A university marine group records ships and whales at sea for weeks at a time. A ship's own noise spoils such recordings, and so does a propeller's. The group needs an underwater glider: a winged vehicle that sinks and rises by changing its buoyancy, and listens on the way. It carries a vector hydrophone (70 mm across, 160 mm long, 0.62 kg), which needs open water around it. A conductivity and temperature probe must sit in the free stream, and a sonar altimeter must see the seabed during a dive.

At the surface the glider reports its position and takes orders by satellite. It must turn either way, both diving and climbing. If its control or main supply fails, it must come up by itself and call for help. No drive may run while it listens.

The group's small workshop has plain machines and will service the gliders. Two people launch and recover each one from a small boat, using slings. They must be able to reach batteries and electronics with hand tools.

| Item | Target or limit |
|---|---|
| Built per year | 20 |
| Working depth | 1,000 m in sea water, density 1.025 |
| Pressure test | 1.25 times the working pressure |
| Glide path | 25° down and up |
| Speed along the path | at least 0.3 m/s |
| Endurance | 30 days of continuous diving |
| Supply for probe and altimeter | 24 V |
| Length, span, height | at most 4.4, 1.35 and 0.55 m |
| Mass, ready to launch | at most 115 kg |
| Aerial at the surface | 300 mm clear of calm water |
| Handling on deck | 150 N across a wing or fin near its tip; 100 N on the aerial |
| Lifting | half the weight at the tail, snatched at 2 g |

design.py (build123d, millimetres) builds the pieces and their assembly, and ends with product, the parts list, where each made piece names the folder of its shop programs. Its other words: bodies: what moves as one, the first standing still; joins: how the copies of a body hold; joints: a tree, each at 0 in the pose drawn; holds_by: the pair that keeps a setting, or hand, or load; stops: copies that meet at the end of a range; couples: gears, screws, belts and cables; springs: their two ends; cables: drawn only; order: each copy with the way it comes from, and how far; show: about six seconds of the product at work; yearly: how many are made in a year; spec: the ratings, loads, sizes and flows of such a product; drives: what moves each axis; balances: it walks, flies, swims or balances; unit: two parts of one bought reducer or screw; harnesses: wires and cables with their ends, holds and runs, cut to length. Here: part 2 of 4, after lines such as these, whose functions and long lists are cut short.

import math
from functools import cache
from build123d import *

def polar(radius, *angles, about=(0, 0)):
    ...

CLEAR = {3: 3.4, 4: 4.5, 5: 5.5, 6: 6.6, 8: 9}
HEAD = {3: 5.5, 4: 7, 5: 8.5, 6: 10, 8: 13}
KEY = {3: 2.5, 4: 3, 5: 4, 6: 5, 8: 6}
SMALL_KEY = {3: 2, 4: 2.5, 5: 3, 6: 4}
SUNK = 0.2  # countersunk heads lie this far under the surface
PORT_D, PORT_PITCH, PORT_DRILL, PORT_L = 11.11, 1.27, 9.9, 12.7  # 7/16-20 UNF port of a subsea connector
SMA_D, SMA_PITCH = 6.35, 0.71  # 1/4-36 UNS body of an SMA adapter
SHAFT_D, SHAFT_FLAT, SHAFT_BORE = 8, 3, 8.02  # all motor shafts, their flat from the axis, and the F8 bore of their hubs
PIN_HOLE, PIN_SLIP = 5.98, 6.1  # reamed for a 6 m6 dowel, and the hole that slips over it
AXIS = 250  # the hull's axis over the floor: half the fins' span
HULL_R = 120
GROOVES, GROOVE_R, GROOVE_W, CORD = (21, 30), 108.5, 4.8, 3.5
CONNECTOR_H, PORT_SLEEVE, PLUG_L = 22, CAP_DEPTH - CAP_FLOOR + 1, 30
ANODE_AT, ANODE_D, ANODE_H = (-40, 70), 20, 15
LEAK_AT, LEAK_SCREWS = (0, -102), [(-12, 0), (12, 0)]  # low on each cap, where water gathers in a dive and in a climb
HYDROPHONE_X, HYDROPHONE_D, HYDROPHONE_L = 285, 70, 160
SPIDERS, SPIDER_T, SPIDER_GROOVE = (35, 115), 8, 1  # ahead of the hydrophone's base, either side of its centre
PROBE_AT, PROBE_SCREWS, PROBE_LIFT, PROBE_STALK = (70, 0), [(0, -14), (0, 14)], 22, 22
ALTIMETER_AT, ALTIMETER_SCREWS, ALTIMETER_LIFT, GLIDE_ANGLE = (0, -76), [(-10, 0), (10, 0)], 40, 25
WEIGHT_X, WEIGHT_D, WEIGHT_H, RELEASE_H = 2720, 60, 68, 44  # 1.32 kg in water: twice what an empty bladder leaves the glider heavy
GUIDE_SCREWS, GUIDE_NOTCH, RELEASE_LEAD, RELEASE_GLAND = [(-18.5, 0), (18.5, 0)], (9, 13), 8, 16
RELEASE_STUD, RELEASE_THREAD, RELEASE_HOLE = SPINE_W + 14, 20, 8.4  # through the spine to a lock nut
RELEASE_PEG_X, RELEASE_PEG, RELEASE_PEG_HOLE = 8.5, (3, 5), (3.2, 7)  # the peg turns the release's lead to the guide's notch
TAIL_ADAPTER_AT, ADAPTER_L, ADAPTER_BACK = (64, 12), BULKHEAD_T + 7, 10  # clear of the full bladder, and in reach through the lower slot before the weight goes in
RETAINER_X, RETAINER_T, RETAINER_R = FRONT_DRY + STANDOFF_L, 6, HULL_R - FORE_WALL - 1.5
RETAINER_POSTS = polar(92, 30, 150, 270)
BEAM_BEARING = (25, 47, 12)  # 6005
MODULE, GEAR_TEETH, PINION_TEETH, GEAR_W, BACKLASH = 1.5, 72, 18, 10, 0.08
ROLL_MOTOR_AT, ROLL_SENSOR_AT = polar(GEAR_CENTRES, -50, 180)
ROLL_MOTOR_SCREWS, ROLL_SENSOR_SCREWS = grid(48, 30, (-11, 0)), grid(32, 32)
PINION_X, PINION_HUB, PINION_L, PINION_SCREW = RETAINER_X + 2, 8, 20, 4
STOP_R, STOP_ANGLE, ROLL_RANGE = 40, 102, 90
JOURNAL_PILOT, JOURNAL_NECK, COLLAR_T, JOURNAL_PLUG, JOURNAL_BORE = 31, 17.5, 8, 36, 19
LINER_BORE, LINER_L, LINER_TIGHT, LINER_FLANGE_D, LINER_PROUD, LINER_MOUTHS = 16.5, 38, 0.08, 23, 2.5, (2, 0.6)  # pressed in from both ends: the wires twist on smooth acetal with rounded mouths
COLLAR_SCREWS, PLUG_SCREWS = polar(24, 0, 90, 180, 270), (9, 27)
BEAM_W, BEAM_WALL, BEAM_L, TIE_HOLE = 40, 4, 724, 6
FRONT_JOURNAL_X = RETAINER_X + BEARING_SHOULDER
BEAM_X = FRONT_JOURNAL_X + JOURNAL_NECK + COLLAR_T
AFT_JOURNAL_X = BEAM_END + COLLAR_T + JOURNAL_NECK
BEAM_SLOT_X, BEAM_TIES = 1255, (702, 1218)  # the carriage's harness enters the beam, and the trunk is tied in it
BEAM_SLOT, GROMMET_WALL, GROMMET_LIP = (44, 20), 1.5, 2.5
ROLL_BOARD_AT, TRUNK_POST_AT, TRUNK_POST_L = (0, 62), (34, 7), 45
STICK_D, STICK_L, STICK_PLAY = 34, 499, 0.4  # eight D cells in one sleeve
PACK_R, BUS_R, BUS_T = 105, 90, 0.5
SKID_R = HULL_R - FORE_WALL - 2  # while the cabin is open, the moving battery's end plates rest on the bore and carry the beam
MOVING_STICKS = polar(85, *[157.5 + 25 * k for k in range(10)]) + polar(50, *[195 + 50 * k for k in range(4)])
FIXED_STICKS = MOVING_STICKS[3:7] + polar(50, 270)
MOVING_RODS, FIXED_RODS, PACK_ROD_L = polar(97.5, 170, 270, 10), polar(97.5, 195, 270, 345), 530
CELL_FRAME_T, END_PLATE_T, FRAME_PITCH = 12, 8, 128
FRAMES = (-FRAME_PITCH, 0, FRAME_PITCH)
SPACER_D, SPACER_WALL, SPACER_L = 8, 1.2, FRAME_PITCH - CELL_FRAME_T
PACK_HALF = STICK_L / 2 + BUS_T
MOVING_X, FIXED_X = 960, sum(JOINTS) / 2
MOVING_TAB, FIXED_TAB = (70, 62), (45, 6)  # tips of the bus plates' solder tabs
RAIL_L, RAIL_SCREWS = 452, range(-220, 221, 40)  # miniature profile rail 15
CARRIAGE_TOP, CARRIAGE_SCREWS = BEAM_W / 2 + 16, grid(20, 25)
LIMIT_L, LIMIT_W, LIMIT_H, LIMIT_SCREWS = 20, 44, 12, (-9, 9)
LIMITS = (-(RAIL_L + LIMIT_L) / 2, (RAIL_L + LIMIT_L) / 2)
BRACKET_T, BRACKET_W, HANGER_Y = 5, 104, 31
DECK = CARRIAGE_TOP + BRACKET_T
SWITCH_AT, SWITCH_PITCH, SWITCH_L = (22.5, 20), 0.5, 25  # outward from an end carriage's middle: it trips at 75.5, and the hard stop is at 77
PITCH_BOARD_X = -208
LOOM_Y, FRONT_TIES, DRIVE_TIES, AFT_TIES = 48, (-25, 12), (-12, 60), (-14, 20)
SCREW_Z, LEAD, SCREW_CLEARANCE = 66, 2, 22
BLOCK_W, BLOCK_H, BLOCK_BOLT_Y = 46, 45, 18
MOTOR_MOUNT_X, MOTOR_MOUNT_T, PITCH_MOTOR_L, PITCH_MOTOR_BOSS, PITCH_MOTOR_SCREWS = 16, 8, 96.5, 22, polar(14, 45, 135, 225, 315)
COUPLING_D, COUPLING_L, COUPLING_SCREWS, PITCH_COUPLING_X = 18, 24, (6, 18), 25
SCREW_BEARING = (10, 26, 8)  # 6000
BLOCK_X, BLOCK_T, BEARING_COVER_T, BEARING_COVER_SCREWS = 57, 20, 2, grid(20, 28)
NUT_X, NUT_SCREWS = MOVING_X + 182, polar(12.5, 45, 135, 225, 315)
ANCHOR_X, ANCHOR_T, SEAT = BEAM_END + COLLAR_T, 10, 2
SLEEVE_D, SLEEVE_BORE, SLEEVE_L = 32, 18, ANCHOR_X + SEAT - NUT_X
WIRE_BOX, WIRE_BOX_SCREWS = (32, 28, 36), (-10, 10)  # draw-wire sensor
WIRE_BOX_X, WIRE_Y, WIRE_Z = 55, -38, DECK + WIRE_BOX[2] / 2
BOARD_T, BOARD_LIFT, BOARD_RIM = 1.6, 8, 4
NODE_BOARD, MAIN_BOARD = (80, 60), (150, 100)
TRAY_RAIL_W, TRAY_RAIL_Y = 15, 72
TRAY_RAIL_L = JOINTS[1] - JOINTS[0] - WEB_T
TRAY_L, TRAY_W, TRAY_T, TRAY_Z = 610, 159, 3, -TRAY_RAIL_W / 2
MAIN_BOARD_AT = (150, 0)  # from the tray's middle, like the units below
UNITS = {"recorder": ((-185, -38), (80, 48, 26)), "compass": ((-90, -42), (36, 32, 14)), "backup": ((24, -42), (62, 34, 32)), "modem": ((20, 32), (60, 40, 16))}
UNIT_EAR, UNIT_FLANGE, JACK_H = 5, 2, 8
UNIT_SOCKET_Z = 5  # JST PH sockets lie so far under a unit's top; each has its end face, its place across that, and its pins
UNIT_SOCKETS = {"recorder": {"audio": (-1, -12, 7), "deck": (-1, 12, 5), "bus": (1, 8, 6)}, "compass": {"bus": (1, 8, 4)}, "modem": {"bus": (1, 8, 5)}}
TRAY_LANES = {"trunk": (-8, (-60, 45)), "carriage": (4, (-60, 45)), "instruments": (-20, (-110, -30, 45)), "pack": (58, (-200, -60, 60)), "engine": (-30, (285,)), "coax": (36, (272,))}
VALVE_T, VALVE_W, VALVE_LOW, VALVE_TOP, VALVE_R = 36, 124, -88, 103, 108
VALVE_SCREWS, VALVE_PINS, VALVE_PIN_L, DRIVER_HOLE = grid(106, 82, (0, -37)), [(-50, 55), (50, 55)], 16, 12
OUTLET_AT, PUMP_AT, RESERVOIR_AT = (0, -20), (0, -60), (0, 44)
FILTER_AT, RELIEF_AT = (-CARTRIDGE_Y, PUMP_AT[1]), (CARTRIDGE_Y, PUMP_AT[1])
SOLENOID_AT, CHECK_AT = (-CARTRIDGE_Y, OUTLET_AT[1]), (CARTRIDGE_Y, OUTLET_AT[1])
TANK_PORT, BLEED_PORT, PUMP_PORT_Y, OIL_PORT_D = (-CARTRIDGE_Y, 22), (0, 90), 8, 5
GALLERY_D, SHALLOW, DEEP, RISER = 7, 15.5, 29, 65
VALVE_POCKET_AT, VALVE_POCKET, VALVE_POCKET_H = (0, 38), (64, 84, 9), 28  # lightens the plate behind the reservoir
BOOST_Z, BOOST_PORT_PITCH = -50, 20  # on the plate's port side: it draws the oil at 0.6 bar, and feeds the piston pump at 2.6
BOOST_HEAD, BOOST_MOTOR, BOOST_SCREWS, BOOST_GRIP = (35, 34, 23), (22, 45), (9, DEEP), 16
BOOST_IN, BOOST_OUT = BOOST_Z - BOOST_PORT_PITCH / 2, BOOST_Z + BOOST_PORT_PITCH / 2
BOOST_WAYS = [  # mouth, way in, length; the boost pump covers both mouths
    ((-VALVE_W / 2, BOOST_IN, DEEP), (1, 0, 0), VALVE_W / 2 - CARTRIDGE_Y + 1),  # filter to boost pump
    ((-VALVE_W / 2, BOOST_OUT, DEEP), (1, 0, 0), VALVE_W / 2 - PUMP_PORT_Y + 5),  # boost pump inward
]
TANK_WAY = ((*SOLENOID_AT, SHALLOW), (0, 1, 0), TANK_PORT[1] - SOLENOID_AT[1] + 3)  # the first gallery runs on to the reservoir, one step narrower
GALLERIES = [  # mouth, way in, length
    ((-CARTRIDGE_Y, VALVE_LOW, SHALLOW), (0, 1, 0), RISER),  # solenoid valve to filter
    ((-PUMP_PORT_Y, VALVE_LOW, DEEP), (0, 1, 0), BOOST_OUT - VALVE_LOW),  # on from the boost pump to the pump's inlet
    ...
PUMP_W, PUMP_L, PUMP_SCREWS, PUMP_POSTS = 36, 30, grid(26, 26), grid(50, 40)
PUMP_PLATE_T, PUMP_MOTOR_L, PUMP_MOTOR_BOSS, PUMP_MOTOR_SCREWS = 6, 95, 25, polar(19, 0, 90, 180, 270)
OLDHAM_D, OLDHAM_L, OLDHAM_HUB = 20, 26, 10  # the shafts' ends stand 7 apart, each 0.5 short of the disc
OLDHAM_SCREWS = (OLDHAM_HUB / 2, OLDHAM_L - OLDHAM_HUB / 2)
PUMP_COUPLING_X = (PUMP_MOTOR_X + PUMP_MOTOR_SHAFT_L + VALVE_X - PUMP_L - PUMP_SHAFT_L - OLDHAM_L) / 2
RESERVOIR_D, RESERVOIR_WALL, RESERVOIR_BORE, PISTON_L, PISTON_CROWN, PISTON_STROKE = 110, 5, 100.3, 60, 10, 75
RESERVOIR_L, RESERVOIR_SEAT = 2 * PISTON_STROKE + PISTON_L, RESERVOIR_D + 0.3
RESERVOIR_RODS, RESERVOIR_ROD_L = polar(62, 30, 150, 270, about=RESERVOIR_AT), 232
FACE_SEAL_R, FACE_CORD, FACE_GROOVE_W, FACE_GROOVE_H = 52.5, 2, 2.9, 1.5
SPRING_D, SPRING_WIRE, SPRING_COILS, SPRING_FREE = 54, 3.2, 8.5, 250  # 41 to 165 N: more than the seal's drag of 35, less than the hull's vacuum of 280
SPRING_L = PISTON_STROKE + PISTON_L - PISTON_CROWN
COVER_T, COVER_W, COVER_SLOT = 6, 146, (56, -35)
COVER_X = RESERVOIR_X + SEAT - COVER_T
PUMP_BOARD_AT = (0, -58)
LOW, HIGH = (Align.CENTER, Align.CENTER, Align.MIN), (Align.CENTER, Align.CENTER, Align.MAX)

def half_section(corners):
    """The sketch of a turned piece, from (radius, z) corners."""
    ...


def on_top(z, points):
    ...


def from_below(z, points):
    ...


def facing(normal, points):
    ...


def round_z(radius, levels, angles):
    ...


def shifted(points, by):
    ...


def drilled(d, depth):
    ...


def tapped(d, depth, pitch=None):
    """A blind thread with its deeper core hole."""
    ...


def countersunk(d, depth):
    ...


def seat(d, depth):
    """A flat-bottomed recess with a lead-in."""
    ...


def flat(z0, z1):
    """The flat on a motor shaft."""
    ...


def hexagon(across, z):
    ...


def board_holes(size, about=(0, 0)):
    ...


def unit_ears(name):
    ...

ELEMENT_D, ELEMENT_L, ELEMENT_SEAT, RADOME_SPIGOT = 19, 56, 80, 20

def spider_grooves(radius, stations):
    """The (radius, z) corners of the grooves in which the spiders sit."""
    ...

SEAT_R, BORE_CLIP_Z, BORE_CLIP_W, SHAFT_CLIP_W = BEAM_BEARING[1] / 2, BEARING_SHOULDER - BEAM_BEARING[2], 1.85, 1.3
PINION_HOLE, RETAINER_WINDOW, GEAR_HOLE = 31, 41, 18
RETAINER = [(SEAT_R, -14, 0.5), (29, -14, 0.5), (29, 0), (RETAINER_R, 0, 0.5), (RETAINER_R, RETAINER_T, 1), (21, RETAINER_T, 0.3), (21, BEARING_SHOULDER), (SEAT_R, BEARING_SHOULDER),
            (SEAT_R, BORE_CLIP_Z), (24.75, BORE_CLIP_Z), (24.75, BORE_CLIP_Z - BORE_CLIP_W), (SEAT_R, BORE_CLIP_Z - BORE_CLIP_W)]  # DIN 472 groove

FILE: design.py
def make_retaining_ring():
    with BuildPart() as ring:
        revolve(half_section(RETAINER), Axis.Z)
        with Locations(ROLL_MOTOR_AT, ROLL_SENSOR_AT):  # the pinions pass through on their shafts
            Hole(PINION_HOLE / 2)
        with Locations(ROLL_BOARD_AT, *polar(78, 0, 230)):
            Hole(RETAINER_WINDOW / 2)
        with Locations(*RETAINER_POSTS):
            Hole(CLEAR[6] / 2)
        with Locations(*shifted(ROLL_MOTOR_SCREWS, ROLL_MOTOR_AT)):
            Hole(CLEAR[4] / 2)
        with Locations(*shifted(ROLL_SENSOR_SCREWS, ROLL_SENSOR_AT), *board_holes(NODE_BOARD, ROLL_BOARD_AT)):
            Hole(3 / 2)
        with Locations(TRUNK_POST_AT):
            Hole(4 / 2)
        with Locations(*polar(STOP_R, 90 - STOP_ANGLE, 90 + STOP_ANGLE)):  # reamed for the stop pins
            Hole(PIN_HOLE / 2)
    return ring.part


def make_beam():
    middle = MOVING_X - BEAM_X
    with BuildPart() as beam:
        with BuildSketch(Plane.YZ):
            Rectangle(BEAM_W, BEAM_W)
            Rectangle(BEAM_W - 2 * BEAM_WALL, BEAM_W - 2 * BEAM_WALL, mode=Mode.SUBTRACT)
        extrude(amount=BEAM_L)
        with on_top(BEAM_W / 2, [(middle + x, 0) for x in RAIL_SCREWS]):
            Hole(3 / 2, BEAM_WALL + 1)
        with on_top(BEAM_W / 2, [(middle + x, y) for x in LIMITS for y in LIMIT_SCREWS]):
            Hole(4 / 2, BEAM_WALL + 1)
        with facing((0, 1, 0), [(x, 0, 0) for s in PLUG_SCREWS for x in (s, BEAM_L - s)]):
            Hole(CLEAR[4] / 2)
        with BuildSketch():
            with Locations((BEAM_SLOT_X - BEAM_X, 0)):
                SlotOverall(*BEAM_SLOT)
            with Locations(*[(x - BEAM_X, y) for x in BEAM_TIES for y in (-5, 5)]):
                Circle(TIE_HOLE / 2)
        extrude(amount=BEAM_W, mode=Mode.SUBTRACT)
    return beam.part


COLLAR_END, PLUG_R = JOURNAL_NECK + COLLAR_T, BEAM_W / 2 - BEAM_WALL - 0.15
JOURNAL_R, JOURNAL_END, SHAFT_CLIP_Z = 25.01 / 2, 15.5, -BEAM_BEARING[2]  # 25 k5
JOURNAL = [(JOURNAL_BORE / 2, -JOURNAL_END, 0.5), (JOURNAL_R, -JOURNAL_END, 0.5), (JOURNAL_R, SHAFT_CLIP_Z - SHAFT_CLIP_W),
           (11.95, SHAFT_CLIP_Z - SHAFT_CLIP_W), (11.95, SHAFT_CLIP_Z), (JOURNAL_R, SHAFT_CLIP_Z), (JOURNAL_R, 0),  # DIN 471 groove
           (JOURNAL_PILOT / 2 - 0.02, 0, 0.5), (JOURNAL_PILOT / 2 - 0.02, JOURNAL_NECK), (29, JOURNAL_NECK, 0.5), (29, COLLAR_END, 0.5), (PLUG_R, COLLAR_END),
           (PLUG_R, COLLAR_END + JOURNAL_PLUG, 1), (JOURNAL_BORE / 2, COLLAR_END + JOURNAL_PLUG, 0.5)]
LINER_R = (JOURNAL_BORE + LINER_TIGHT) / 2
LINER = [(LINER_BORE / 2, -LINER_PROUD), (LINER_FLANGE_D / 2, -LINER_PROUD, 0.3), (LINER_FLANGE_D / 2, 0), (LINER_R, 0), (LINER_R, LINER_L, 0.3), (LINER_BORE / 2, LINER_L)]


def make_journal():
    with BuildPart() as journal:
        revolve(half_section(JOURNAL), Axis.Z)
        with Locations(*COLLAR_SCREWS):
            Hole(CLEAR[4] / 2)
        with round_z(PLUG_R, [COLLAR_END + s for s in PLUG_SCREWS], (0, 180)):
            Hole(4 / 2, 9)
    return journal.part


def make_journal_liner():
    with BuildPart() as liner:
        revolve(half_section(LINER), Axis.Z)
        for k, radius in zip((0, -1), LINER_MOUTHS):
            fillet(liner.edges().filter_by(GeomType.CIRCLE).group_by(Axis.Z)[k].sort_by(SortBy.RADIUS)[0], radius)
    return liner.part


def tip_radius(teeth):
    return MODULE * (teeth + 2) / 2


def tooth_gaps(teeth, z):
    """The gaps of a 20 degree involute wheel that has a tooth on +x."""
    pitch_r, pressure = MODULE * teeth / 2, math.radians(20)
    base_r, root_r, outer_r = pitch_r * math.cos(pressure), pitch_r - 1.25 * MODULE, tip_radius(teeth) + 0.2
    involute = lambda r: math.tan(math.acos(min(base_r / r, 1))) - math.acos(min(base_r / r, 1))
    half = lambda r: math.degrees(math.pi / 2 / teeth + BACKLASH / 2 / pitch_r + involute(r) - involute(pitch_r))
    start = max(base_r, root_r)
    flank = [polar(r, half(r))[0] for r in (start + (outer_r - start) * k / 5 for k in range(6))]
    root = [polar(root_r, half(root_r))[0]] if root_r < base_r else []
    with BuildSketch() as gap:
        with BuildLine():
            Spline(*flank)
            Spline(*[(x, -y) for x, y in flank])
            Polyline(flank[0], *root, *[(x, -y) for x, y in root + flank[:1]])
            Line(flank[-1], (flank[-1][0], -flank[-1][1]))
        make_face()
    with BuildSketch(Plane.XY.offset(z)) as gaps:
        with PolarLocations(0, teeth, 180 / teeth):
            add(gap.sketch)
    return gaps.sketch


GEAR_BLANK = [(JOURNAL_PILOT / 2, 0, 0.5), (tip_radius(GEAR_TEETH), 0, 0.4), (tip_radius(GEAR_TEETH), GEAR_W, 0.4), (JOURNAL_PILOT / 2, GEAR_W, 0.5)]
PINION_BLANK = [(SHAFT_BORE / 2, 0, 0.3), (10, 0, 0.5), (10, PINION_HUB), (tip_radius(PINION_TEETH), PINION_HUB, 0.4), (tip_radius(PINION_TEETH), PINION_L, 0.4), (SHAFT_BORE / 2, PINION_L, 0.3)]


def make_roll_gear():
    with BuildPart() as gear:
        revolve(half_section(GEAR_BLANK), Axis.Z)
        with Locations(*COLLAR_SCREWS):
            Hole(4 / 2)
        with PolarLocations(39, 6):
            Hole(GEAR_HOLE / 2)
        with Locations((0, STOP_R)):
            Hole(PIN_HOLE / 2)
        extrude(tooth_gaps(GEAR_TEETH, 0), GEAR_W, dir=(0, 0, 1), mode=Mode.SUBTRACT)
    return gear.part


def make_pinion():
    with BuildPart() as pinion:
        revolve(half_section(PINION_BLANK), Axis.Z)
        with round_z(10, [PINION_SCREW], [0]):
            Hole(4 / 2, 8)
        extrude(tooth_gaps(PINION_TEETH, PINION_HUB), PINION_L, dir=(0, 0, 1), mode=Mode.SUBTRACT)
    return pinion.part


# ---- Batteries
def moving_outline(radius=PACK_R):
    """A C that slips up over the beam, with a shoulder for the brackets."""
    with BuildSketch() as outline:
        Circle(radius)
        for width, floor in ((3 * PACK_R, 53), (BRACKET_W + 10, CARRIAGE_TOP), (BEAM_W + 8, -BEAM_W / 2 - 4)):
            with Locations((0, floor)):
                Rectangle(width, 2 * PACK_R, align=(Align.CENTER, Align.MIN), mode=Mode.SUBTRACT)
        fillet([v for v in outline.vertices() if v.Y < -1 and abs(v.X) < BEAM_W], 8)
        fillet([v for v in outline.vertices() if v.Y > 1 and abs(v.X) > BEAM_W], 3.5)
    return outline.sketch


def fixed_outline(radius=PACK_R, top=TRAY_Z - TRAY_T):
    with BuildSketch() as outline:
        Circle(radius)
        with Locations((0, top)):
            Rectangle(3 * radius, 2 * radius, align=(Align.CENTER, Align.MIN), mode=Mode.SUBTRACT)
        fillet(outline.vertices(), 3.5)
    return outline.sketch


def pack_plate(outline, thickness, rods, sticks=(), hangers=()):
    with BuildPart() as plate:
        extrude(outline, thickness)
        with Locations(*rods):
            Hole(CLEAR[5] / 2)
        if sticks:
            with Locations(*sticks):
                Hole((STICK_D + STICK_PLAY) / 2)
            with facing((0, 1, 0), [(*p, thickness / 2) for p in hangers]):
                tapped(5, 12.5 if hangers[0][1] > 0 else 14.5)
    return plate.part


def make_moving_cell_frame():
    return pack_plate(moving_outline(), CELL_FRAME_T, MOVING_RODS, MOVING_STICKS, [(y, CARRIAGE_TOP) for y in (-HANGER_Y, HANGER_Y)])


def make_moving_end_plate():
    return pack_plate(moving_outline(SKID_R), END_PLATE_T, MOVING_RODS)


def make_fixed_cell_frame():
    return pack_plate(fixed_outline(), CELL_FRAME_T, FIXED_RODS, FIXED_STICKS, [(y, TRAY_Z - TRAY_T) for y in (-TRAY_RAIL_Y, TRAY_RAIL_Y)])


def make_fixed_end_plate():
    return pack_plate(fixed_outline(), END_PLATE_T, FIXED_RODS)


def make_moving_bus_plate():
    with BuildPart() as plate:
        with BuildSketch():
            add(fixed_outline(BUS_R, 40))
            with Locations((0, -BEAM_W / 2 - 10)):
                RectangleRounded(BEAM_W + 20, 2 * BUS_R, 12, align=(Align.CENTER, Align.MIN), mode=Mode.SUBTRACT)
            with Locations((0, CARRIAGE_TOP - 6)):
                RectangleRounded(BRACKET_W + 16, BUS_R, 4, align=(Align.CENTER, Align.MIN), mode=Mode.SUBTRACT)
            with Locations(MOVING_TAB):
                RectangleRounded(10, 30, 2, align=(Align.CENTER, Align.MAX))
        extrude(amount=BUS_T)
    return plate.part


def make_fixed_bus_plate():
    with BuildPart() as plate:
        with BuildSketch():
            add(fixed_outline(BUS_R, -22))
            with Locations(FIXED_TAB):
                RectangleRounded(10, 36, 2, align=(Align.CENTER, Align.MAX))
        extrude(amount=BUS_T)
    return plate.part


def make_pack_spacer():
    with BuildPart() as spacer:
        Cylinder(SPACER_D / 2, SPACER_L, align=LOW)
        Hole(SPACER_D / 2 - SPACER_WALL)
    return spacer.part


# ---- Pitch axis
def make_limit_block():
    with BuildPart() as block:
        Box(LIMIT_L, LIMIT_W, LIMIT_H, align=LOW)
        with on_top(LIMIT_H, [(0, y) for y in LIMIT_SCREWS]):
            countersunk(4, LIMIT_H + 1)
    return block.part


def bracket(x0, x1, ties):
    """A plate on one carriage, from which a cell frame hangs; slots at its edges leave bridges for cable ties."""
    with BuildPart() as plate:
        with BuildSketch():
            with Locations(((x0 + x1) / 2, 0)):
                RectangleRounded(x1 - x0, BRACKET_W, 5)
            with Locations(*[(x, LOOM_Y - 5) for x in ties], (ties[0], 5 - LOOM_Y)):
                SlotOverall(8, 5, mode=Mode.SUBTRACT)
        extrude(amount=BRACKET_T)
        with Locations(*CARRIAGE_SCREWS):
            Hole(CLEAR[3] / 2)
        with Locations((0, -HANGER_Y), (0, HANGER_Y)):
            Hole(CLEAR[5] / 2)
    return plate.part


def make_front_bracket():
    board = (PITCH_BOARD_X + FRAME_PITCH, 0)
    with BuildPart() as plate:
        add(bracket(board[0] - NODE_BOARD[0] / 2, 22, FRONT_TIES))
        with BuildSketch():
            with Locations(board):
                RectangleRounded(58, 80, 8)
        extrude(amount=BRACKET_T, mode=Mode.SUBTRACT)
        with Locations(*board_holes(NODE_BOARD, board)):
            Hole(3 / 2)
        with Locations((-SWITCH_AT[0], SWITCH_AT[1])):  # M5 x 0.5
            Hole(5 / 2)
    return plate.part


BLOCK_BOLTS = [(x, y) for x in (MOTOR_MOUNT_X + MOTOR_MOUNT_T / 2, BLOCK_X + BLOCK_T / 2) for y in (-BLOCK_BOLT_Y, BLOCK_BOLT_Y)]


def make_drive_bracket():
    with BuildPart() as plate:
        add(bracket(-22, BLOCK_X + BLOCK_T, DRIVE_TIES))
        with Locations(*BLOCK_BOLTS):
            Hole(4 / 2)
        with Locations(*[(WIRE_BOX_X + x, WIRE_Y) for x in WIRE_BOX_SCREWS]):
            Hole(CLEAR[3] / 2)
    return plate.part


def make_aft_bracket():
    with BuildPart() as plate:
        add(bracket(-24, 38, AFT_TIES))
        with Locations(SWITCH_AT):  # M5 x 0.5
            Hole(5 / 2)
    return plate.part


def pedestal(thickness):
    """A block about the lead screw's axis, bolted down from above."""
    with BuildPart() as block:
        with Locations((0, DECK - SCREW_Z)):
            Box(BLOCK_W, BLOCK_H, thickness, align=(Align.CENTER, Align.MIN, Align.MIN))
        with facing((0, 1, 0), [(y, 0, thickness / 2) for y in (-BLOCK_BOLT_Y, BLOCK_BOLT_Y)]):
            Hole(CLEAR[4] / 2)
    return block.part


def make_motor_mount():
    with BuildPart() as mount:
        add(pedestal(MOTOR_MOUNT_T))
        with from_below(0, [(0, 0)]):
            seat(PITCH_MOTOR_BOSS + 0.1, MOTOR_MOUNT_T)
        with Locations(*PITCH_MOTOR_SCREWS):
            Hole(CLEAR[3] / 2)
    return mount.part


def make_bearing_block():
    with BuildPart() as block:
        add(pedestal(BLOCK_T))
        Hole(SCREW_CLEARANCE / 2)
        with from_below(0, [(0, 0)]):
            seat(SCREW_BEARING[1], 2 * SCREW_BEARING[2])
        with from_below(0, BEARING_COVER_SCREWS):
            tapped(3, 8)
    return block.part


def make_bearing_cover():
    with BuildPart() as cover:
        with BuildSketch():
            RectangleRounded(32, 38, 4)
        extrude(amount=BEARING_COVER_T)
        Hole(SCREW_CLEARANCE / 2)
        with Locations(*BEARING_COVER_SCREWS):
            Hole(CLEAR[3] / 2)
    return cover.part


COUPLING = [(SHAFT_BORE / 2, 0, 0.3), (COUPLING_D / 2, 0, 0.5), (COUPLING_D / 2, COUPLING_L, 0.5), (SHAFT_BORE / 2, COUPLING_L, 0.3)]
SLEEVE = [(SLEEVE_BORE / 2, 0, 0.5), (SLEEVE_D / 2, 0, 0.5), (SLEEVE_D / 2, SLEEVE_L, 0.5), (SLEEVE_BORE / 2, SLEEVE_L, 0.5)]


def make_coupling():
    with BuildPart() as coupling:
        revolve(half_section(COUPLING), Axis.Z)
        with round_z(COUPLING_D / 2, COUPLING_SCREWS, [0]):
            Hole(4 / 2, 7)
    return coupling.part


def make_screw_sleeve():
    with BuildPart() as sleeve:
        revolve(half_section(SLEEVE), Axis.Z)
        with from_below(0, NUT_SCREWS):
            tapped(3, 9)
        with on_top(SLEEVE_L, NUT_SCREWS):
            tapped(3, 9)
    return sleeve.part


def make_anchor_arm():
    with BuildPart() as arm:
        with BuildSketch() as outline:
            Polygon((-30, -30), (30, -30), (30, 20), (20, 40), (20, SCREW_Z + 20), (-20, SCREW_Z + 20), (WIRE_Y - 16, WIRE_Z), (-30, 30), align=None)
            fillet(outline.vertices(), 12)
        extrude(amount=ANCHOR_T)
        with from_below(0, [(0, 0)]):
            seat(JOURNAL_PILOT, ANCHOR_T)
        with from_below(0, [(0, SCREW_Z)]):
            seat(SLEEVE_D + 0.2, SEAT)
        with Locations(*COLLAR_SCREWS):
            Hole(4 / 2)
        with Locations(*shifted(NUT_SCREWS, (0, SCREW_Z))):
            Hole(CLEAR[3] / 2)
        with Locations((WIRE_Y, WIRE_Z)):
            Hole(3 / 2)
    return arm.part


# ---- Electronics
def make_tray_rail():
    with BuildPart() as rail:
        Box(TRAY_RAIL_L, TRAY_RAIL_W, TRAY_RAIL_W)
        for way in (-1, 1):
            with facing((way, 0, 0), [(way * TRAY_RAIL_L / 2, 0, 0)]):
                tapped(6, 13)
        with Locations(*[(x, 0) for x in FRAMES]):
            Hole(CLEAR[5] / 2)
    return rail.part


def make_tray():
    with BuildPart() as tray:
        with BuildSketch():
            RectangleRounded(TRAY_L, TRAY_W, 6)
            with Locations(*[(way * PACK_HALF, FIXED_TAB[0]) for way in (-1, 1)]):  # the battery's tabs stand clear in these
                RectangleRounded(20, 26, 4, mode=Mode.SUBTRACT)
            with Locations(MAIN_BOARD_AT):
                RectangleRounded(MAIN_BOARD[0] - 30, MAIN_BOARD[1] - 20, 8, mode=Mode.SUBTRACT)
            with Locations(*[(x, y + side) for y, stations in TRAY_LANES.values() for x in stations for side in (-3, 3)]):
                SlotOverall(7, TRAY_T, mode=Mode.SUBTRACT)
        extrude(amount=TRAY_T)
        with Locations(*[(x, y) for x in FRAMES for y in (-TRAY_RAIL_Y, TRAY_RAIL_Y)]):
            Hole(CLEAR[5] / 2)
        with Locations(*board_holes(MAIN_BOARD, MAIN_BOARD_AT), *[p for name in UNITS for p in unit_ears(name)]):
            Hole(3 / 2)
    return tray.part


def bare_board(size):
    with BuildPart() as board:
        Box(*size, BOARD_T, align=LOW)
        with Locations(*board_holes(size)):
            Hole(3.2 / 2)
    return board.part


def make_main_board():
    return bare_board(MAIN_BOARD)


def make_drive_board():
    return bare_board(NODE_BOARD)


def make_pump_board():
    return bare_board(NODE_BOARD)


# ---- Buoyancy engine
CAVITIES = [FILTER_AT, RELIEF_AT, SOLENOID_AT, CHECK_AT]
CAVITY_THREAD, CAVITY_STEPS = (14, 1.5, 14), [(12.5, 19.5), (9.8, 28)]  # 11.5 of full thread, and the tap's lead
RECESS_D, RECESS_H, RECESS_ANGLE = 15.8, 2.4, 15  # each cavity's mouth is an ISO 6149-1 port M14 x 1.5
RECESS_FOOT_R = RECESS_D / 2 - RECESS_H * math.tan(math.radians(RECESS_ANGLE))
HEAD_SEAL, STUD_NECK, STUD_L, STUD_AF = (11.3, 2.2), (11.7, 2.5), 11, 19  # each cartridge has the ISO 6149-2 stud end, whose O-ring seals it to the cabin
CAVITY_SEAT, CAVITY_MOUTH, CAVITY_CONE = (10, 27), 12, 30  # reamed for a cartridge's nose, with a lead-in for its O-ring
NOSE_SEAL, NOSE_SEAL_Z, NOSE_SEAL_W = (7.5, 1.5), 23, 2
PLUG_THREAD = (8, 1, 10)
PORT_SEAL_R = 7


def valve_outline():
    with BuildSketch() as outline:
        with Locations((0, VALVE_LOW)):
            Rectangle(VALVE_W, VALVE_TOP - VALVE_LOW, align=(Align.CENTER, Align.MIN))
        Circle(VALVE_R, mode=Mode.INTERSECT)
        fillet(outline.vertices(), 4)
    return outline.sketch


def valve_pocket():
    with BuildSketch(Plane.XY.offset(VALVE_T)) as pocket:
        with Locations(VALVE_POCKET_AT):
            RectangleRounded(*VALVE_POCKET)
    return pocket.sketch


def valve_blank():
    """The valve plate with its seats and screw holes, before the oil ways."""
    with BuildPart() as plate:
        extrude(valve_outline(), VALVE_T)
        with from_below(0, [RESERVOIR_AT]):
            seat(RESERVOIR_SEAT, SEAT)
        with BuildSketch(Plane.XY.offset(SEAT)):
            with Locations(RESERVOIR_AT):
                Circle(FACE_SEAL_R + FACE_GROOVE_W / 2)
                Circle(FACE_SEAL_R - FACE_GROOVE_W / 2, mode=Mode.SUBTRACT)
        extrude(amount=FACE_GROOVE_H, mode=Mode.SUBTRACT)
        with on_top(VALVE_T, [OUTLET_AT]):
            Hole(PORT_SEAL_R, FACE_GROOVE_H)
        extrude(valve_pocket(), -VALVE_POCKET_H, mode=Mode.SUBTRACT)
        with facing((-1, 0, 0), [(-VALVE_W / 2, BOOST_Z, depth) for depth in BOOST_SCREWS]):
            tapped(4, 11)
        with on_top(VALVE_T, VALVE_PINS):
            drilled(PIN_SLIP, VALVE_PIN_L / 2 + 1)
        with Locations(*VALVE_SCREWS):
            Hole(CLEAR[6] / 2)
        for thread, points in ((4, shifted(PUMP_SCREWS, PUMP_AT)), (5, RESERVOIR_RODS), (6, shifted(PUMP_POSTS, PUMP_AT))):
            with from_below(0, points):
                tapped(thread, 12)
    return plate.part


OIL_PORTS = [(TANK_PORT, GALLERY_D, SHALLOW + 3), ((PUMP_PORT_Y, PUMP_AT[1]), OIL_PORT_D, SHALLOW), ((-PUMP_PORT_Y, PUMP_AT[1]), OIL_PORT_D, DEEP), (BLEED_PORT, OIL_PORT_D, SHALLOW)]


def make_valve_plate():
    with BuildPart() as plate:
        add(valve_blank())
        for mouth, way, length in GALLERIES:
            with facing(-Vector(way), [mouth]):
                drilled(GALLERY_D, length)
                Hole(PLUG_THREAD[0] / 2, PLUG_THREAD[2])
        for mouth, way, length in BOOST_WAYS:
            with facing(-Vector(way), [mouth]):
                drilled(GALLERY_D, length)
        with facing(-Vector(TANK_WAY[1]), TANK_WAY[:1]):
            drilled(OIL_PORT_D, TANK_WAY[2])
        with from_below(0, CAVITIES):
            Hole(CAVITY_THREAD[0] / 2, CAVITY_THREAD[2])
            for d, depth in CAVITY_STEPS:
                drilled(d, depth)
            Hole(CAVITY_SEAT[0] / 2, CAVITY_SEAT[1])
            Cone(RECESS_FOOT_R, RECESS_D / 2, RECESS_H, align=HIGH, mode=Mode.SUBTRACT)
            with Locations((0, 0, -RECESS_H)):
                Cone(0, RECESS_FOOT_R, RECESS_FOOT_R, align=HIGH, mode=Mode.SUBTRACT)
            with Locations((0, 0, -CAVITY_STEPS[0][1])):
                Cone(0, CAVITY_MOUTH / 2, CAVITY_MOUTH / 2 / math.tan(math.radians(CAVITY_CONE)), align=HIGH, mode=Mode.SUBTRACT)
        for at, d, depth in OIL_PORTS:
            with from_below(0, [at]):
                drilled(d, depth)
        with on_top(VALVE_T, [OUTLET_AT]):
            drilled(OIL_PORT_D, VALVE_T - DEEP)
    return plate.part

RESERVOIR = [(RESERVOIR_BORE / 2, 3), (RESERVOIR_BORE / 2 + 0.8, 0), (RESERVOIR_D / 2, 0), (RESERVOIR_D / 2, RESERVOIR_L), (RESERVOIR_BORE / 2, RESERVOIR_L)]


def make_reservoir():
    with BuildPart() as tube:
        revolve(half_section(RESERVOIR), Axis.Z)
    return tube.part


PISTON_R, PISTON_GROOVE_R, PISTON_GROOVE = RESERVOIR_BORE / 2 - 0.15, 47, PISTON_L - 10  # 10 % squeeze, 8 % at 2 C
PISTON = [(0, PISTON_L - PISTON_CROWN), (SPRING_D / 2 + 0.5, PISTON_L - PISTON_CROWN), (SPRING_D / 2 + 0.5, 44, 1), (42, 44), (42, 0, 1), (PISTON_R, 0, 1), (PISTON_R, PISTON_GROOVE),
          (PISTON_GROOVE_R, PISTON_GROOVE), (PISTON_GROOVE_R, PISTON_GROOVE + GROOVE_W), (PISTON_R, PISTON_GROOVE + GROOVE_W),
          (PISTON_R, PISTON_L - 1, 1), (16, PISTON_L - 1), (15, PISTON_L), (0, PISTON_L)]  # it stops on a pad, so that oil still reaches its whole crown


def make_piston():
    with BuildPart() as piston:
        revolve(half_section(PISTON), Axis.Z)
        with from_below(PISTON_L - PISTON_CROWN, [(0, 0)]):
            tapped(3, 6)
    return piston.part


def make_piston_spring():
    with BuildPart() as spring:
        Cylinder(SPRING_D / 2, SPRING_L, align=LOW)
        Hole(SPRING_D / 2 - SPRING_WIRE)
    return spring.part


SPRING_BOSS_R = SPRING_D / 2 - SPRING_WIRE - 0.5


def make_reservoir_cover():
    with BuildPart() as cover:
        with BuildSketch() as outline:
            Circle(VALVE_R - 2)
            Rectangle(COVER_W, 2 * VALVE_R, mode=Mode.INTERSECT)
            fillet(outline.vertices(), 8)
            with Locations((-COVER_SLOT[0], COVER_SLOT[1]), COVER_SLOT):  # the engine's wires pass through
                SlotOverall(44, 20, rotation=90, mode=Mode.SUBTRACT)
            with Locations(PUMP_BOARD_AT):
                RectangleRounded(56, 44, 8, mode=Mode.SUBTRACT)
        extrude(amount=COVER_T)
        with BuildSketch(Plane.XY.offset(COVER_T)):  # seats the tube outside and the spring inside
            with Locations(RESERVOIR_AT):
                Circle(RESERVOIR_SEAT / 2)
                Circle(SPRING_BOSS_R, mode=Mode.SUBTRACT)
        extrude(amount=-SEAT, mode=Mode.SUBTRACT)
        with Locations(RESERVOIR_AT, *polar(34, 0, 180, about=RESERVOIR_AT)):  # the draw wire and two vents
            Hole(9 / 2)
        with Locations(*VALVE_SCREWS):  # a long driver brings the valve plate's screws in
            Hole(DRIVER_HOLE / 2)
        with Locations(*RESERVOIR_RODS):
            Hole(CLEAR[5] / 2)
        with Locations(*shifted([(0, z) for z in WIRE_BOX_SCREWS], RESERVOIR_AT)):
            Hole(CLEAR[3] / 2)
        with Locations(*board_holes(NODE_BOARD, PUMP_BOARD_AT)):
            Hole(3 / 2)
    return cover.part


def make_pump_motor_plate():
    with BuildPart() as plate:
        with BuildSketch():
            RectangleRounded(64, 54, 7)
        extrude(amount=PUMP_PLATE_T)
        with from_below(0, [(0, 0)]):
            seat(PUMP_MOTOR_BOSS + 0.1, PUMP_PLATE_T)
        with Locations(*PUMP_POSTS):
            Hole(CLEAR[6] / 2)
        with Locations(*PUMP_MOTOR_SCREWS):
            Hole(CLEAR[4] / 2)
    return plate.part


# ---- Standard parts
@cache
def make_cap_screw(d, length):
    with BuildPart() as screw:
        revolve(half_section([(0, -length), (d / 2, -length, 0.1 * d), (d / 2, 0), (HEAD[d] / 2, 0), (HEAD[d] / 2, d, 0.1 * d), (0, d)]), Axis.Z)
        extrude(hexagon(KEY[d], d), -0.55 * d, mode=Mode.SUBTRACT)
    return screw.part


@cache
def make_countersunk_screw(d, length):
    with BuildPart() as screw:
        revolve(half_section([(0, -length), (d / 2, -length, 0.1 * d), (d / 2, -0.62 * d), (1.12 * d, 0), (0, 0)]), Axis.Z)
        extrude(hexagon(SMALL_KEY[d], 0), -0.44 * d, mode=Mode.SUBTRACT)
    return screw.part


@cache
def make_button_screw(d, length):
    with BuildPart() as screw:
        revolve(half_section([(0, -length), (d / 2, -length, 0.1 * d), (d / 2, 0), (0.95 * d, 0), (0.95 * d, 0.1 * d), (0.8 * d, 0.3 * d), (0.4 * d, 0.55 * d), (0, 0.55 * d)]), Axis.Z)
        extrude(hexagon(SMALL_KEY[d], 0.55 * d), -0.33 * d, mode=Mode.SUBTRACT)
    return screw.part


@cache
def make_set_screw(d, length):
    with BuildPart() as screw:
        revolve(half_section([(0, -length), (d / 2, -length, 0.12 * d), (d / 2, 0), (0, 0)]), Axis.Z)
        extrude(hexagon(d / 2, 0), -d / 2, mode=Mode.SUBTRACT)
    return screw.part


@cache
def make_nut(d, across, height, collar=0):
    with BuildPart() as nut:
        extrude(hexagon(across, 0), height)
        Cylinder(across / 2 - 0.3, height + collar, align=LOW)
        Hole(d / 2)
    return nut.part


@cache
def make_washer(bore, outside, thickness):
    with BuildPart() as washer:
        Cylinder(outside / 2, thickness, align=LOW)
        Hole(bore / 2)
    return washer.part


@cache
def make_threaded_rod(d, length):
    with BuildPart() as rod:
        Cylinder(d / 2, length, align=HIGH)
    return rod.part


@cache
def make_dowel(d, length):
    with BuildPart() as pin:
        Cylinder(d / 2, length, align=LOW)
        chamfer(pin.edges().filter_by(GeomType.CIRCLE), 0.1 * d)
    return pin.part


@cache
def make_insert(d, length):
    with BuildPart() as insert:
        Cylinder((d + 1) / 2, length, align=HIGH)
        Hole(d / 2)
    return insert.part


@cache
def make_standoff(d, length, stud, across):
    with BuildPart() as standoff:
        extrude(hexagon(across, 0), length)
        Cylinder(d / 2, stud, align=HIGH)
        with Locations((0, 0, length)):
            Hole(d / 2, 2 * d)
    return standoff.part


@cache
def make_o_ring(bore, cord):
    with BuildPart() as ring:
        Torus((bore + cord) / 2, cord / 2)
    return ring.part


@cache
def make_inner_ring(bore, outside, width):
    split = (bore + 0.32 * (outside - bore)) / 2
    with BuildPart() as ring:
        revolve(half_section([(bore / 2, 0, 0.3), (split, 0), (split, width), (bore / 2, width, 0.3)]), Axis.Z)
    return ring.part


@cache
def make_outer_ring(bore, outside, width):
    split, lip = (bore + 0.32 * (outside - bore)) / 2 + 0.03, 0.43 * outside
    with BuildPart() as ring:
        revolve(half_section([(split, 0.5), (lip, 0.5), (lip, 0), (outside / 2, 0, 0.3), (outside / 2, width, 0.3), (lip, width), (lip, width - 0.5), (split, width - 0.5)]), Axis.Z)
    return ring.part


EXTERNAL_CIRCLIP_T = 1.2  # ring thickness
EXTERNAL_CIRCLIP_LUG = 4.4  # height of the lugs, across the ring
EXTERNAL_CIRCLIP_B = 3  # ring's width opposite the gap
EXTERNAL_CIRCLIP_HOLE = 2  # plier holes
EXTERNAL_CIRCLIP_WIDE = 4  # width of a lug, along the ring
EXTERNAL_CIRCLIP_GROOVE = 23.9  # groove diameter
EXTERNAL_CIRCLIP_GAP = 4.2  # gap between the lugs, fitted


def make_external_circlip_ring():
    inner = EXTERNAL_CIRCLIP_GROOVE / 2  # it sits on the groove's floor
    across = EXTERNAL_CIRCLIP_GAP / 2 + EXTERNAL_CIRCLIP_WIDE / 2  # from the middle to a plier hole
    with BuildPart() as ring:
        with BuildSketch() as flat:
            with Locations((0, 0.2 * EXTERNAL_CIRCLIP_B)):
                Circle(inner + 0.8 * EXTERNAL_CIRCLIP_B)  # off centre: the ring thins towards its lugs
            with Locations((-across, -0.6 * inner), (across, -0.6 * inner)):
                Rectangle(EXTERNAL_CIRCLIP_WIDE, inner + EXTERNAL_CIRCLIP_LUG, align=(Align.CENTER, Align.MAX))
            Circle(inner + EXTERNAL_CIRCLIP_LUG, mode=Mode.INTERSECT)
            Circle(inner, mode=Mode.SUBTRACT)
            Rectangle(EXTERNAL_CIRCLIP_GAP, inner + 2 * EXTERNAL_CIRCLIP_LUG, align=(Align.CENTER, Align.MAX), mode=Mode.SUBTRACT)
            fillet(flat.vertices(), 0.15 * EXTERNAL_CIRCLIP_B)
            down = math.sqrt((inner + EXTERNAL_CIRCLIP_LUG - EXTERNAL_CIRCLIP_HOLE) ** 2 - across**2)
            with Locations((-across, -down), (across, -down)):
                Circle(EXTERNAL_CIRCLIP_HOLE / 2, mode=Mode.SUBTRACT)  # for the pliers
        extrude(amount=EXTERNAL_CIRCLIP_T)
    return ring.part


INTERNAL_CIRCLIP_T = 1.75  # ring thickness
INTERNAL_CIRCLIP_LUG = 6.4  # height of the lugs, across the ring
INTERNAL_CIRCLIP_B = 4.4  # ring's width opposite the gap
INTERNAL_CIRCLIP_HOLE = 2.5  # plier holes
INTERNAL_CIRCLIP_GROOVE = 49.5  # groove diameter
INTERNAL_CIRCLIP_GAP = 7.3  # gap between the lugs, fitted


def make_internal_circlip_ring():
    outer = INTERNAL_CIRCLIP_GROOVE / 2  # it presses on the groove's floor
    reach, across = outer - INTERNAL_CIRCLIP_LUG + INTERNAL_CIRCLIP_HOLE, INTERNAL_CIRCLIP_GAP / 2 + INTERNAL_CIRCLIP_HOLE  # a plier hole from the middle of the ring, and of the gap
    turn = math.asin(across / reach)
    with BuildPart() as ring:
        with BuildSketch() as flat:
            Circle(outer + INTERNAL_CIRCLIP_B)
            with Locations((0, -0.2 * INTERNAL_CIRCLIP_B)):
                Circle(outer - 0.8 * INTERNAL_CIRCLIP_B, mode=Mode.SUBTRACT)  # off centre: the ring thins towards its lugs
            with Locations(Location((0, 0, 0), (0, 0, math.degrees(turn)))):
                with Locations((-INTERNAL_CIRCLIP_GAP / 4, -outer)):
                    Rectangle(2 * INTERNAL_CIRCLIP_HOLE + INTERNAL_CIRCLIP_GAP / 2, 2 * INTERNAL_CIRCLIP_LUG)
            mirror(about=Plane.YZ)
            Circle(outer, mode=Mode.INTERSECT)
            Rectangle(INTERNAL_CIRCLIP_GAP, 2 * outer, align=(Align.CENTER, Align.MAX), mode=Mode.SUBTRACT)
            fillet(flat.vertices(), 0.2 * INTERNAL_CIRCLIP_B)
            with Locations(*[(side * across, -reach * math.cos(turn)) for side in (-1, 1)]):
                Circle(INTERNAL_CIRCLIP_HOLE / 2, mode=Mode.SUBTRACT)  # for the pliers
        extrude(amount=INTERNAL_CIRCLIP_T)
    return ring.part


# ---- Bought units
def rail_section(play):
    with BuildSketch(Plane.YZ) as sketch:
        side = [(7.5 + play, -play), (7.5 + play, 4.5), (6.3 + play, 5.8), (6.3 + play, 6.8), (7.5 + play, 8), (7.5 + play, 10 + play)]
        Polygon(*side, *[(-y, z) for y, z in side[::-1]], align=None)
    return sketch.sketch


def make_guide_rail():
    with BuildPart() as rail:
        extrude(rail_section(0), RAIL_L / 2, both=True)
        with on_top(10, [(x, 0) for x in RAIL_SCREWS]):
            CounterBoreHole(3.5 / 2, 3, 4.5)
    return rail.part


def make_carriage():
    with BuildPart() as carriage:
        with Locations((0, 0, 4)):
            Box(26.7, 32, 12, align=LOW)
            Box(42.1, 31, 11.4, align=LOW)
        extrude(rail_section(0.05), 25, both=True, mode=Mode.SUBTRACT)
        with on_top(16, CARRIAGE_SCREWS):
            Hole(3 / 2, 4)
    return carriage.part


def make_shaft(inside, out, flat_length):
    """The output of a motor, pump or sensor, from its mounting face."""
    with BuildPart() as shaft:
        revolve(half_section([(0, -inside), (SHAFT_D / 2, -inside), (SHAFT_D / 2, out, 0.4), (0, out)]), Axis.Z)
        flat(out - flat_length, out)
    return shaft.part


def make_roll_motor():
    with BuildPart() as motor:
        with BuildSketch():
            with Locations((-11, 0)):
                RectangleRounded(58, 40, 3)
        extrude(amount=-33)
        Cylinder(6.5, 1, align=LOW)
        with facing((-1, 0, 0), [(-40, 0, -16.5)]):
            Cylinder(31.5 / 2, 52, align=LOW)
        with Locations((-95, -10, -16.5), (-95, 10, -16.5)):  # solder tags
            Box(8, 0.5, 2.8)
        Hole(SHAFT_D / 2 + 0.05, 30)
        with Locations(*ROLL_MOTOR_SCREWS):
            Hole(4 / 2, 6)
    return motor.part


def make_roll_sensor():
    with BuildPart() as sensor:
        with BuildSketch():
            RectangleRounded(40, 40, 4)
        extrude(amount=-3)
        Cylinder(17, 26, align=HIGH)
        Cylinder(15.45, 1, align=LOW)
        Hole(SHAFT_D / 2 + 0.05, 15)
        with Locations(*ROLL_SENSOR_SCREWS):
            Hole(CLEAR[3] / 2)
    return sensor.part


def round_motor(d, length, boss, screws, thread):
    with BuildPart() as motor:
        revolve(half_section([(0, -length - 2), (6, -length - 2), (6, -length), (d / 2, -length, 1), (d / 2, 0, 0.4), (boss / 2, 0), (boss / 2, 2.5, 0.3), (0, 2.5)]), Axis.Z)
        with on_top(-length, [(-d / 3, 0), (d / 3, 0)]):  # solder tags
            Box(0.5, 3.2, 6, align=HIGH)
        Hole(SHAFT_D / 2 + 0.05, 15)
        with Locations(*screws):
            Hole(thread / 2, 7)
    return motor.part


def make_pitch_motor():
    return round_motor(36, PITCH_MOTOR_L, PITCH_MOTOR_BOSS, PITCH_MOTOR_SCREWS, 3)


def make_pump_motor():
    return round_motor(52, PUMP_MOTOR_L, PUMP_MOTOR_BOSS, PUMP_MOTOR_SCREWS, 4)


def make_lead_screw():
    """From the bearings' front face: drive end, M10 x 1 thread, bearing seat, Tr14 x 2 with its root at 11.5."""
    with BuildPart() as screw:
        revolve(half_section([(0, -19), (SHAFT_D / 2, -19, 0.4), (SHAFT_D / 2, -7), (5, -7, 0.5), (5, 16), (7, 16), (7, 211, 1), (0, 211)]), Axis.Z)
        flat(-19, -8)
    return screw.part


def make_lead_nut():
    with BuildPart() as nut:
        revolve(half_section([(7.03, -25), (9.5, -25, 0.5), (9.5, -5), (SLEEVE_D / 2, -5), (SLEEVE_D / 2, 0), (8.9, 0), (8.9, 5, 0.5), (7.03, 5)]), Axis.Z)
        with Locations(*NUT_SCREWS):
            Hole(CLEAR[3] / 2)
    return nut.part


def make_draw_wire_sensor():
    """The wire leaves along +x from the middle of the face at x = 0."""
    with BuildPart() as sensor:
        Box(*WIRE_BOX, align=(Align.MAX, Align.CENTER, Align.CENTER))
        fillet(sensor.edges().filter_by(Axis.Y), 3)
        with facing((1, 0, 0), [(0, 0, 0)]):
            Cylinder(3, 5, align=LOW)
        with facing((1, 0, 0), [(0, 0, z) for z in WIRE_BOX_SCREWS]):
            Hole(3 / 2, 7)
        with from_below(-WIRE_BOX[2] / 2, [(x - WIRE_BOX[0] / 2, 0) for x in WIRE_BOX_SCREWS]):
            Hole(3 / 2, 6)
    return sensor.part


def make_draw_wire_end():
    with BuildPart() as end:
        extrude(hexagon(5.5, 0), 6)
        Cylinder(3 / 2, 5, align=HIGH)
    return end.part


def make_limit_switch():
    with BuildPart() as switch:
        Cylinder(5 / 2, SWITCH_L, align=LOW)
        extrude(hexagon(7, 8.2), 2.5)
    return switch.part


def make_stick():
    with BuildPart() as stick:
        revolve(half_section([(0, 0), (4, 0), (4, 1), (STICK_D / 2, 1, 1), (STICK_D / 2, STICK_L - 1, 1), (4, STICK_L - 1), (4, STICK_L), (0, STICK_L)]), Axis.Z)
    return stick.part


def make_pump():
    with BuildPart() as pump:
        with BuildSketch():
            RectangleRounded(PUMP_W, PUMP_W, 4)
        extrude(amount=-PUMP_L)
        Hole(SHAFT_D / 2 + 0.05, 15)
        with Locations(*PUMP_SCREWS):
            Hole(CLEAR[4] / 2)
        with from_below(-PUMP_L, [(-PUMP_PORT_Y, 0), (PUMP_PORT_Y, 0)]):
            Hole(OIL_PORT_D / 2, 6)
    return pump.part


def make_oldham_coupling():
    """Two bored hubs and the solid disc that slides between them, drawn as one."""
    rim = OLDHAM_D / 2
    hub = [(0, OLDHAM_HUB), (SHAFT_BORE / 2, OLDHAM_HUB), (SHAFT_BORE / 2, 0, 0.3), (rim, 0, 0.5), (rim, OLDHAM_HUB), (rim - 0.3, OLDHAM_HUB)]
    with BuildPart() as coupling:
        revolve(half_section(hub + [(r, OLDHAM_L - z, *c) for r, z, *c in hub[::-1]]), Axis.Z)
        with round_z(rim, OLDHAM_SCREWS, [0]):
            Hole(4 / 2, 8)
    return coupling.part


def make_boost_pump():
    """Its head lies on z = 0 with both ports, and reaches aft from x = 0; its motor points forward."""
    with BuildPart() as pump:
        Box(*BOOST_HEAD, align=(Align.MIN, Align.CENTER, Align.MIN))
        fillet(pump.edges().filter_by(Axis.X).group_by(Axis.Z)[-1], 6)
        with facing((-1, 0, 0), [(0, 0, BOOST_HEAD[2] / 2)]):
            Cylinder(BOOST_MOTOR[0] / 2, BOOST_MOTOR[1], align=LOW)
        with on_top(BOOST_HEAD[2], [(x, 0) for x in BOOST_SCREWS]):
            CounterBoreHole(CLEAR[4] / 2, 4, BOOST_HEAD[2] - BOOST_GRIP)
        with from_below(0, [(DEEP, z - BOOST_Z) for z in (BOOST_IN, BOOST_OUT)]):
            Hole(GALLERY_D / 2, 6)
    return pump.part


def make_slot_grommet():
    """The beam's top lies on z = 0."""
    with BuildPart() as grommet:
        for z, height, out in ((0, GROMMET_WALL, GROMMET_LIP), (-BEAM_WALL, BEAM_WALL, 0), (-BEAM_WALL - GROMMET_WALL, GROMMET_WALL, GROMMET_LIP)):
            with BuildSketch(Plane.XY.offset(z)):
                SlotOverall(*[size + 2 * out for size in BEAM_SLOT])
                SlotOverall(*[size - 2 * GROMMET_WALL for size in BEAM_SLOT], mode=Mode.SUBTRACT)
            extrude(amount=height)
        rims = grommet.edges().group_by(Axis.Z)
        fillet(rims[0] + rims[-1], 1)
    return grommet.part


def make_cartridge(d, height):
    """A screw-in valve or filter: its side opens to a shallow gallery, its nose to a deep one; one O-ring parts the two, and one under the hexagon shuts the cavity."""
    nose, floor, tip, waist = CAVITY_SEAT[0] / 2 - 0.04, NOSE_SEAL[0] / 2 + 0.05, -NOSE_SEAL_Z - 3, -CAVITY_STEPS[0][1]
    major, neck = CAVITY_THREAD[0] / 2, STUD_NECK[0] / 2
    stud = [(major, -STUD_L, 0.5), (major, neck - major - STUD_NECK[1]), (neck, -STUD_NECK[1]), (neck, 0)]
    groove = [(r, side * NOSE_SEAL_W / 2 - NOSE_SEAL_Z) for r, side in ((nose, -1), (floor, -1), (floor, 1), (nose, 1))]
    with BuildPart() as valve:
        revolve(half_section([(0, tip), (nose, tip, 0.5), *groove, (nose, waist), (4, waist), (4, -STUD_L), *stud, (0, 0)]), Axis.Z)
        extrude(hexagon(STUD_AF, 0), 7)
        with Locations((0, 0, 7)):
            Cylinder(d / 2, height, align=LOW)
    return valve.part


def make_port_fitting(d, height, leads=True):
    """A connector, sensor or plug for a 7/16-20 port, with its own O-ring under the hexagon; a potted sleeve brings its leads or solder cups to the dry side."""
    with BuildPart() as fitting:
        revolve(half_section([(0, -PORT_L), (PORT_D / 2, -PORT_L, 0.8), (PORT_D / 2, 0), (0, 0)]), Axis.Z)
        extrude(hexagon(17, 0), 8)
        Cylinder(d / 2, height, align=LOW)
        if leads:
            Cylinder(4, PORT_SLEEVE, align=HIGH)
    return fitting.part


def make_subsea_plug():
    with BuildPart() as plug:
        revolve(half_section([(0, 0), (6, 0), (6, -9), (8.5, -9, 0.5), (8.5, 8), (6, 12), (6, PLUG_L, 2), (0, PLUG_L)]), Axis.Z)
    return plug.part


def make_coax_adapter():
    with BuildPart() as adapter:
        with Locations((0, 0, -ADAPTER_L)):
            Cylinder(SMA_D / 2, ADAPTER_L + ADAPTER_BACK, align=LOW)
        extrude(hexagon(9.5, 0), 2.5)
    return adapter.part


def make_anode():
    with BuildPart() as anode:
        revolve(half_section([(CLEAR[6] / 2, 0), (ANODE_D / 2, 0), (ANODE_D / 2, ANODE_H, 2), (CLEAR[6] / 2, ANODE_H)]), Axis.Z)
    return anode.part


def make_hydrophone():
    radius = HYDROPHONE_D / 2
    with BuildPart() as hydrophone:
        revolve(half_section([(0, -14), (6, -14), (6, 0), (radius, 0, 2), *spider_grooves(radius, SPIDERS), (radius, HYDROPHONE_L), (0, HYDROPHONE_L)]), Axis.Z)
        fillet(hydrophone.edges().filter_by(GeomType.CIRCLE).sort_by(Axis.Z)[-1], radius - 2)
    return hydrophone.part


def make_ct_probe():
    """Its lug lies on z = 0; its stalk points along x, through the hatch."""
    with BuildPart() as probe:
        Box(20, 38, 14, align=LOW)
        with facing((1, 0, 0), [(0, 0, PROBE_LIFT)]):
            Cylinder(18, 42)
            Cylinder(PROBE_STALK / 2, 80, align=LOW)
        fillet(probe.edges().filter_by(GeomType.CIRCLE).sort_by(Axis.X)[-1], 6)
        Cylinder(4.5, PROBE_LIFT + 26, align=LOW)
        with Locations((65, 0)):  # the conductivity cell lies along the stream, 18 outside the skin
            Hole(5)
        with from_below(0, PROBE_SCREWS):
            Hole(4 / 2, 10)
    return probe.part


def make_altimeter():
    """Its lug lies on z = 0; its transducer is tilted forward, to look straight down in a dive."""
    with BuildPart() as altimeter:
        Box(32, 16, ALTIMETER_LIFT, align=LOW)
        with Locations(Pos(0, 0, ALTIMETER_LIFT) * Rot(GLIDE_ANGLE - 90, 0, 0)):
            Cylinder(20, 44)
        with facing((1, 0, 0), [(0, 0, ALTIMETER_LIFT)]):
            Cylinder(4.5, 26, align=LOW)
        with from_below(0, ALTIMETER_SCREWS):
            Hole(4 / 2, 10)
    return altimeter.part


def make_release():
    with BuildPart() as release:
        revolve(half_section([(0, RELEASE_STUD), (4, RELEASE_STUD, 0.6), (4, 0), (12, 0, 1), (12, 10 - RELEASE_H, 2), (5, 10 - RELEASE_H), (5, -RELEASE_H), (3, -RELEASE_H), (3, -RELEASE_H - 10, 0.5), (0, -RELEASE_H - 10)]), Axis.Z)
        with Locations((RELEASE_PEG_X, 0)):
            Cylinder(RELEASE_PEG[0] / 2, RELEASE_PEG[1], align=LOW)
        with facing((0, 1, 0), [(0, 0, -RELEASE_LEAD)]):  # the lead's gland
            Cylinder(2.5, RELEASE_GLAND, align=LOW)
    return release.part


def make_antenna_element():
    with BuildPart() as element:
        Cylinder(ELEMENT_D / 2 + 0.4, ELEMENT_L, align=LOW)
        fillet(element.edges().sort_by(Axis.Z)[-1], 4)
    return element.part


def make_unit(name):
    """A cased module with two ears."""
    at, (length, width, height) = UNITS[name]
    with BuildPart() as unit:
        with BuildSketch():
            RectangleRounded(length, width, 2)
        extrude(amount=height)
        with BuildSketch():
            RectangleRounded(length + 4 * UNIT_EAR, 14, 3)
        extrude(amount=UNIT_FLANGE)
        with Locations(*shifted(unit_ears(name), (-at[0], -at[1]))):
            Hole(CLEAR[3] / 2)
        for way, across, pins in UNIT_SOCKETS.get(name, {}).values():
            with Locations((way * length / 2, across, height - UNIT_SOCKET_Z)):
                Box(10, 2 * pins + 2.2, 4.9, mode=Mode.SUBTRACT)
        if name == "modem":
            with Locations((0, 0, height)):
                Cylinder(SMA_D / 2, JACK_H, align=LOW)
    return unit.part


def make_leak_probe():
    with BuildPart() as probe:
        Box(32, 8, 3, align=LOW)
        Box(14, 8, 7, align=LOW)
        with Locations(*LEAK_SCREWS):
            Hole(CLEAR[3] / 2)
    return probe.part


# ---- Places in the product: each gives the way that a piece's own z points
def point(x, y=0, z=0):
    return [x, y, AXIS + z]


def aft(x, y=0, z=0):
    return Plane(tuple(point(x, y, z)), x_dir=(0, 1, 0), z_dir=(1, 0, 0)).location


def fore(x, y=0, z=0):
    return Plane(tuple(point(x, y, z)), x_dir=(0, -1, 0), z_dir=(-1, 0, 0)).location


def up(x, y=0, z=0):
    return Pos(*point(x, y, z))


def down(x, y=0, z=0):
    return up(x, y, z) * Rot(180, 0, 0)


def sideways(x, y, z):
    return up(x, y, z) * Rot(-math.copysign(90, y), 0, 0)


def outward(x, angle):
    return up(x) * Rot(angle - 90, 0, 0) * Pos(0, 0, HULL_R - SUNK)


def on_flat(z):
    """A set screw of 6 that bears on a shaft's flat."""
    return Pos(SHAFT_FLAT + 6, 0, z) * Rot(0, 90, 0)


ROLL_MOTOR, ROLL_SENSOR = aft(RETAINER_X, *ROLL_MOTOR_AT), aft(RETAINER_X, *ROLL_SENSOR_AT)
SENSOR_MESH = Rot(0, 0, 180 / PINION_TEETH)
PINIONS = [aft(PINION_X, *ROLL_MOTOR_AT), aft(PINION_X, *ROLL_SENSOR_AT) * SENSOR_MESH]
JOURNALS = [aft(FRONT_JOURNAL_X), fore(AFT_JOURNAL_X)]
BEAM_BEARINGS = [place * Pos(0, 0, -BEAM_BEARING[2]) for place in JOURNALS]
PITCH_MOTOR, BLOCK = aft(MOVING_X + MOTOR_MOUNT_X, 0, SCREW_Z), aft(MOVING_X + BLOCK_X, 0, SCREW_Z)
SCREW_BEARINGS = [BLOCK, BLOCK * Pos(0, 0, SCREW_BEARING[2])]
COUPLINGS = [aft(MOVING_X + PITCH_COUPLING_X, 0, SCREW_Z), aft(PUMP_COUPLING_X, *PUMP_AT)]
PACKS = [(MOVING_X, MOVING_STICKS, MOVING_RODS), (FIXED_X, FIXED_STICKS, FIXED_RODS)]
SWITCHES = [up(MOVING_X + way * (FRAME_PITCH + SWITCH_AT[0]), SWITCH_AT[1], BEAM_W / 2 + LIMIT_H + 0.8) for way in (-1, 1)]
WIRE_BOXES = [up(MOVING_X + WIRE_BOX_X + WIRE_BOX[0] / 2, WIRE_Y, WIRE_Z), up(COVER_X, *RESERVOIR_AT)]
ROLL_BOARD, PITCH_BOARD = fore(RETAINER_X - BOARD_LIFT, *ROLL_BOARD_AT), up(MOVING_X + PITCH_BOARD_X, 0, DECK + BOARD_LIFT)
CONTROL_BOARD, PUMP_BOARD = up(FIXED_X + MAIN_BOARD_AT[0], MAIN_BOARD_AT[1], TRAY_Z + BOARD_LIFT), fore(COVER_X - BOARD_LIFT, *PUMP_BOARD_AT)
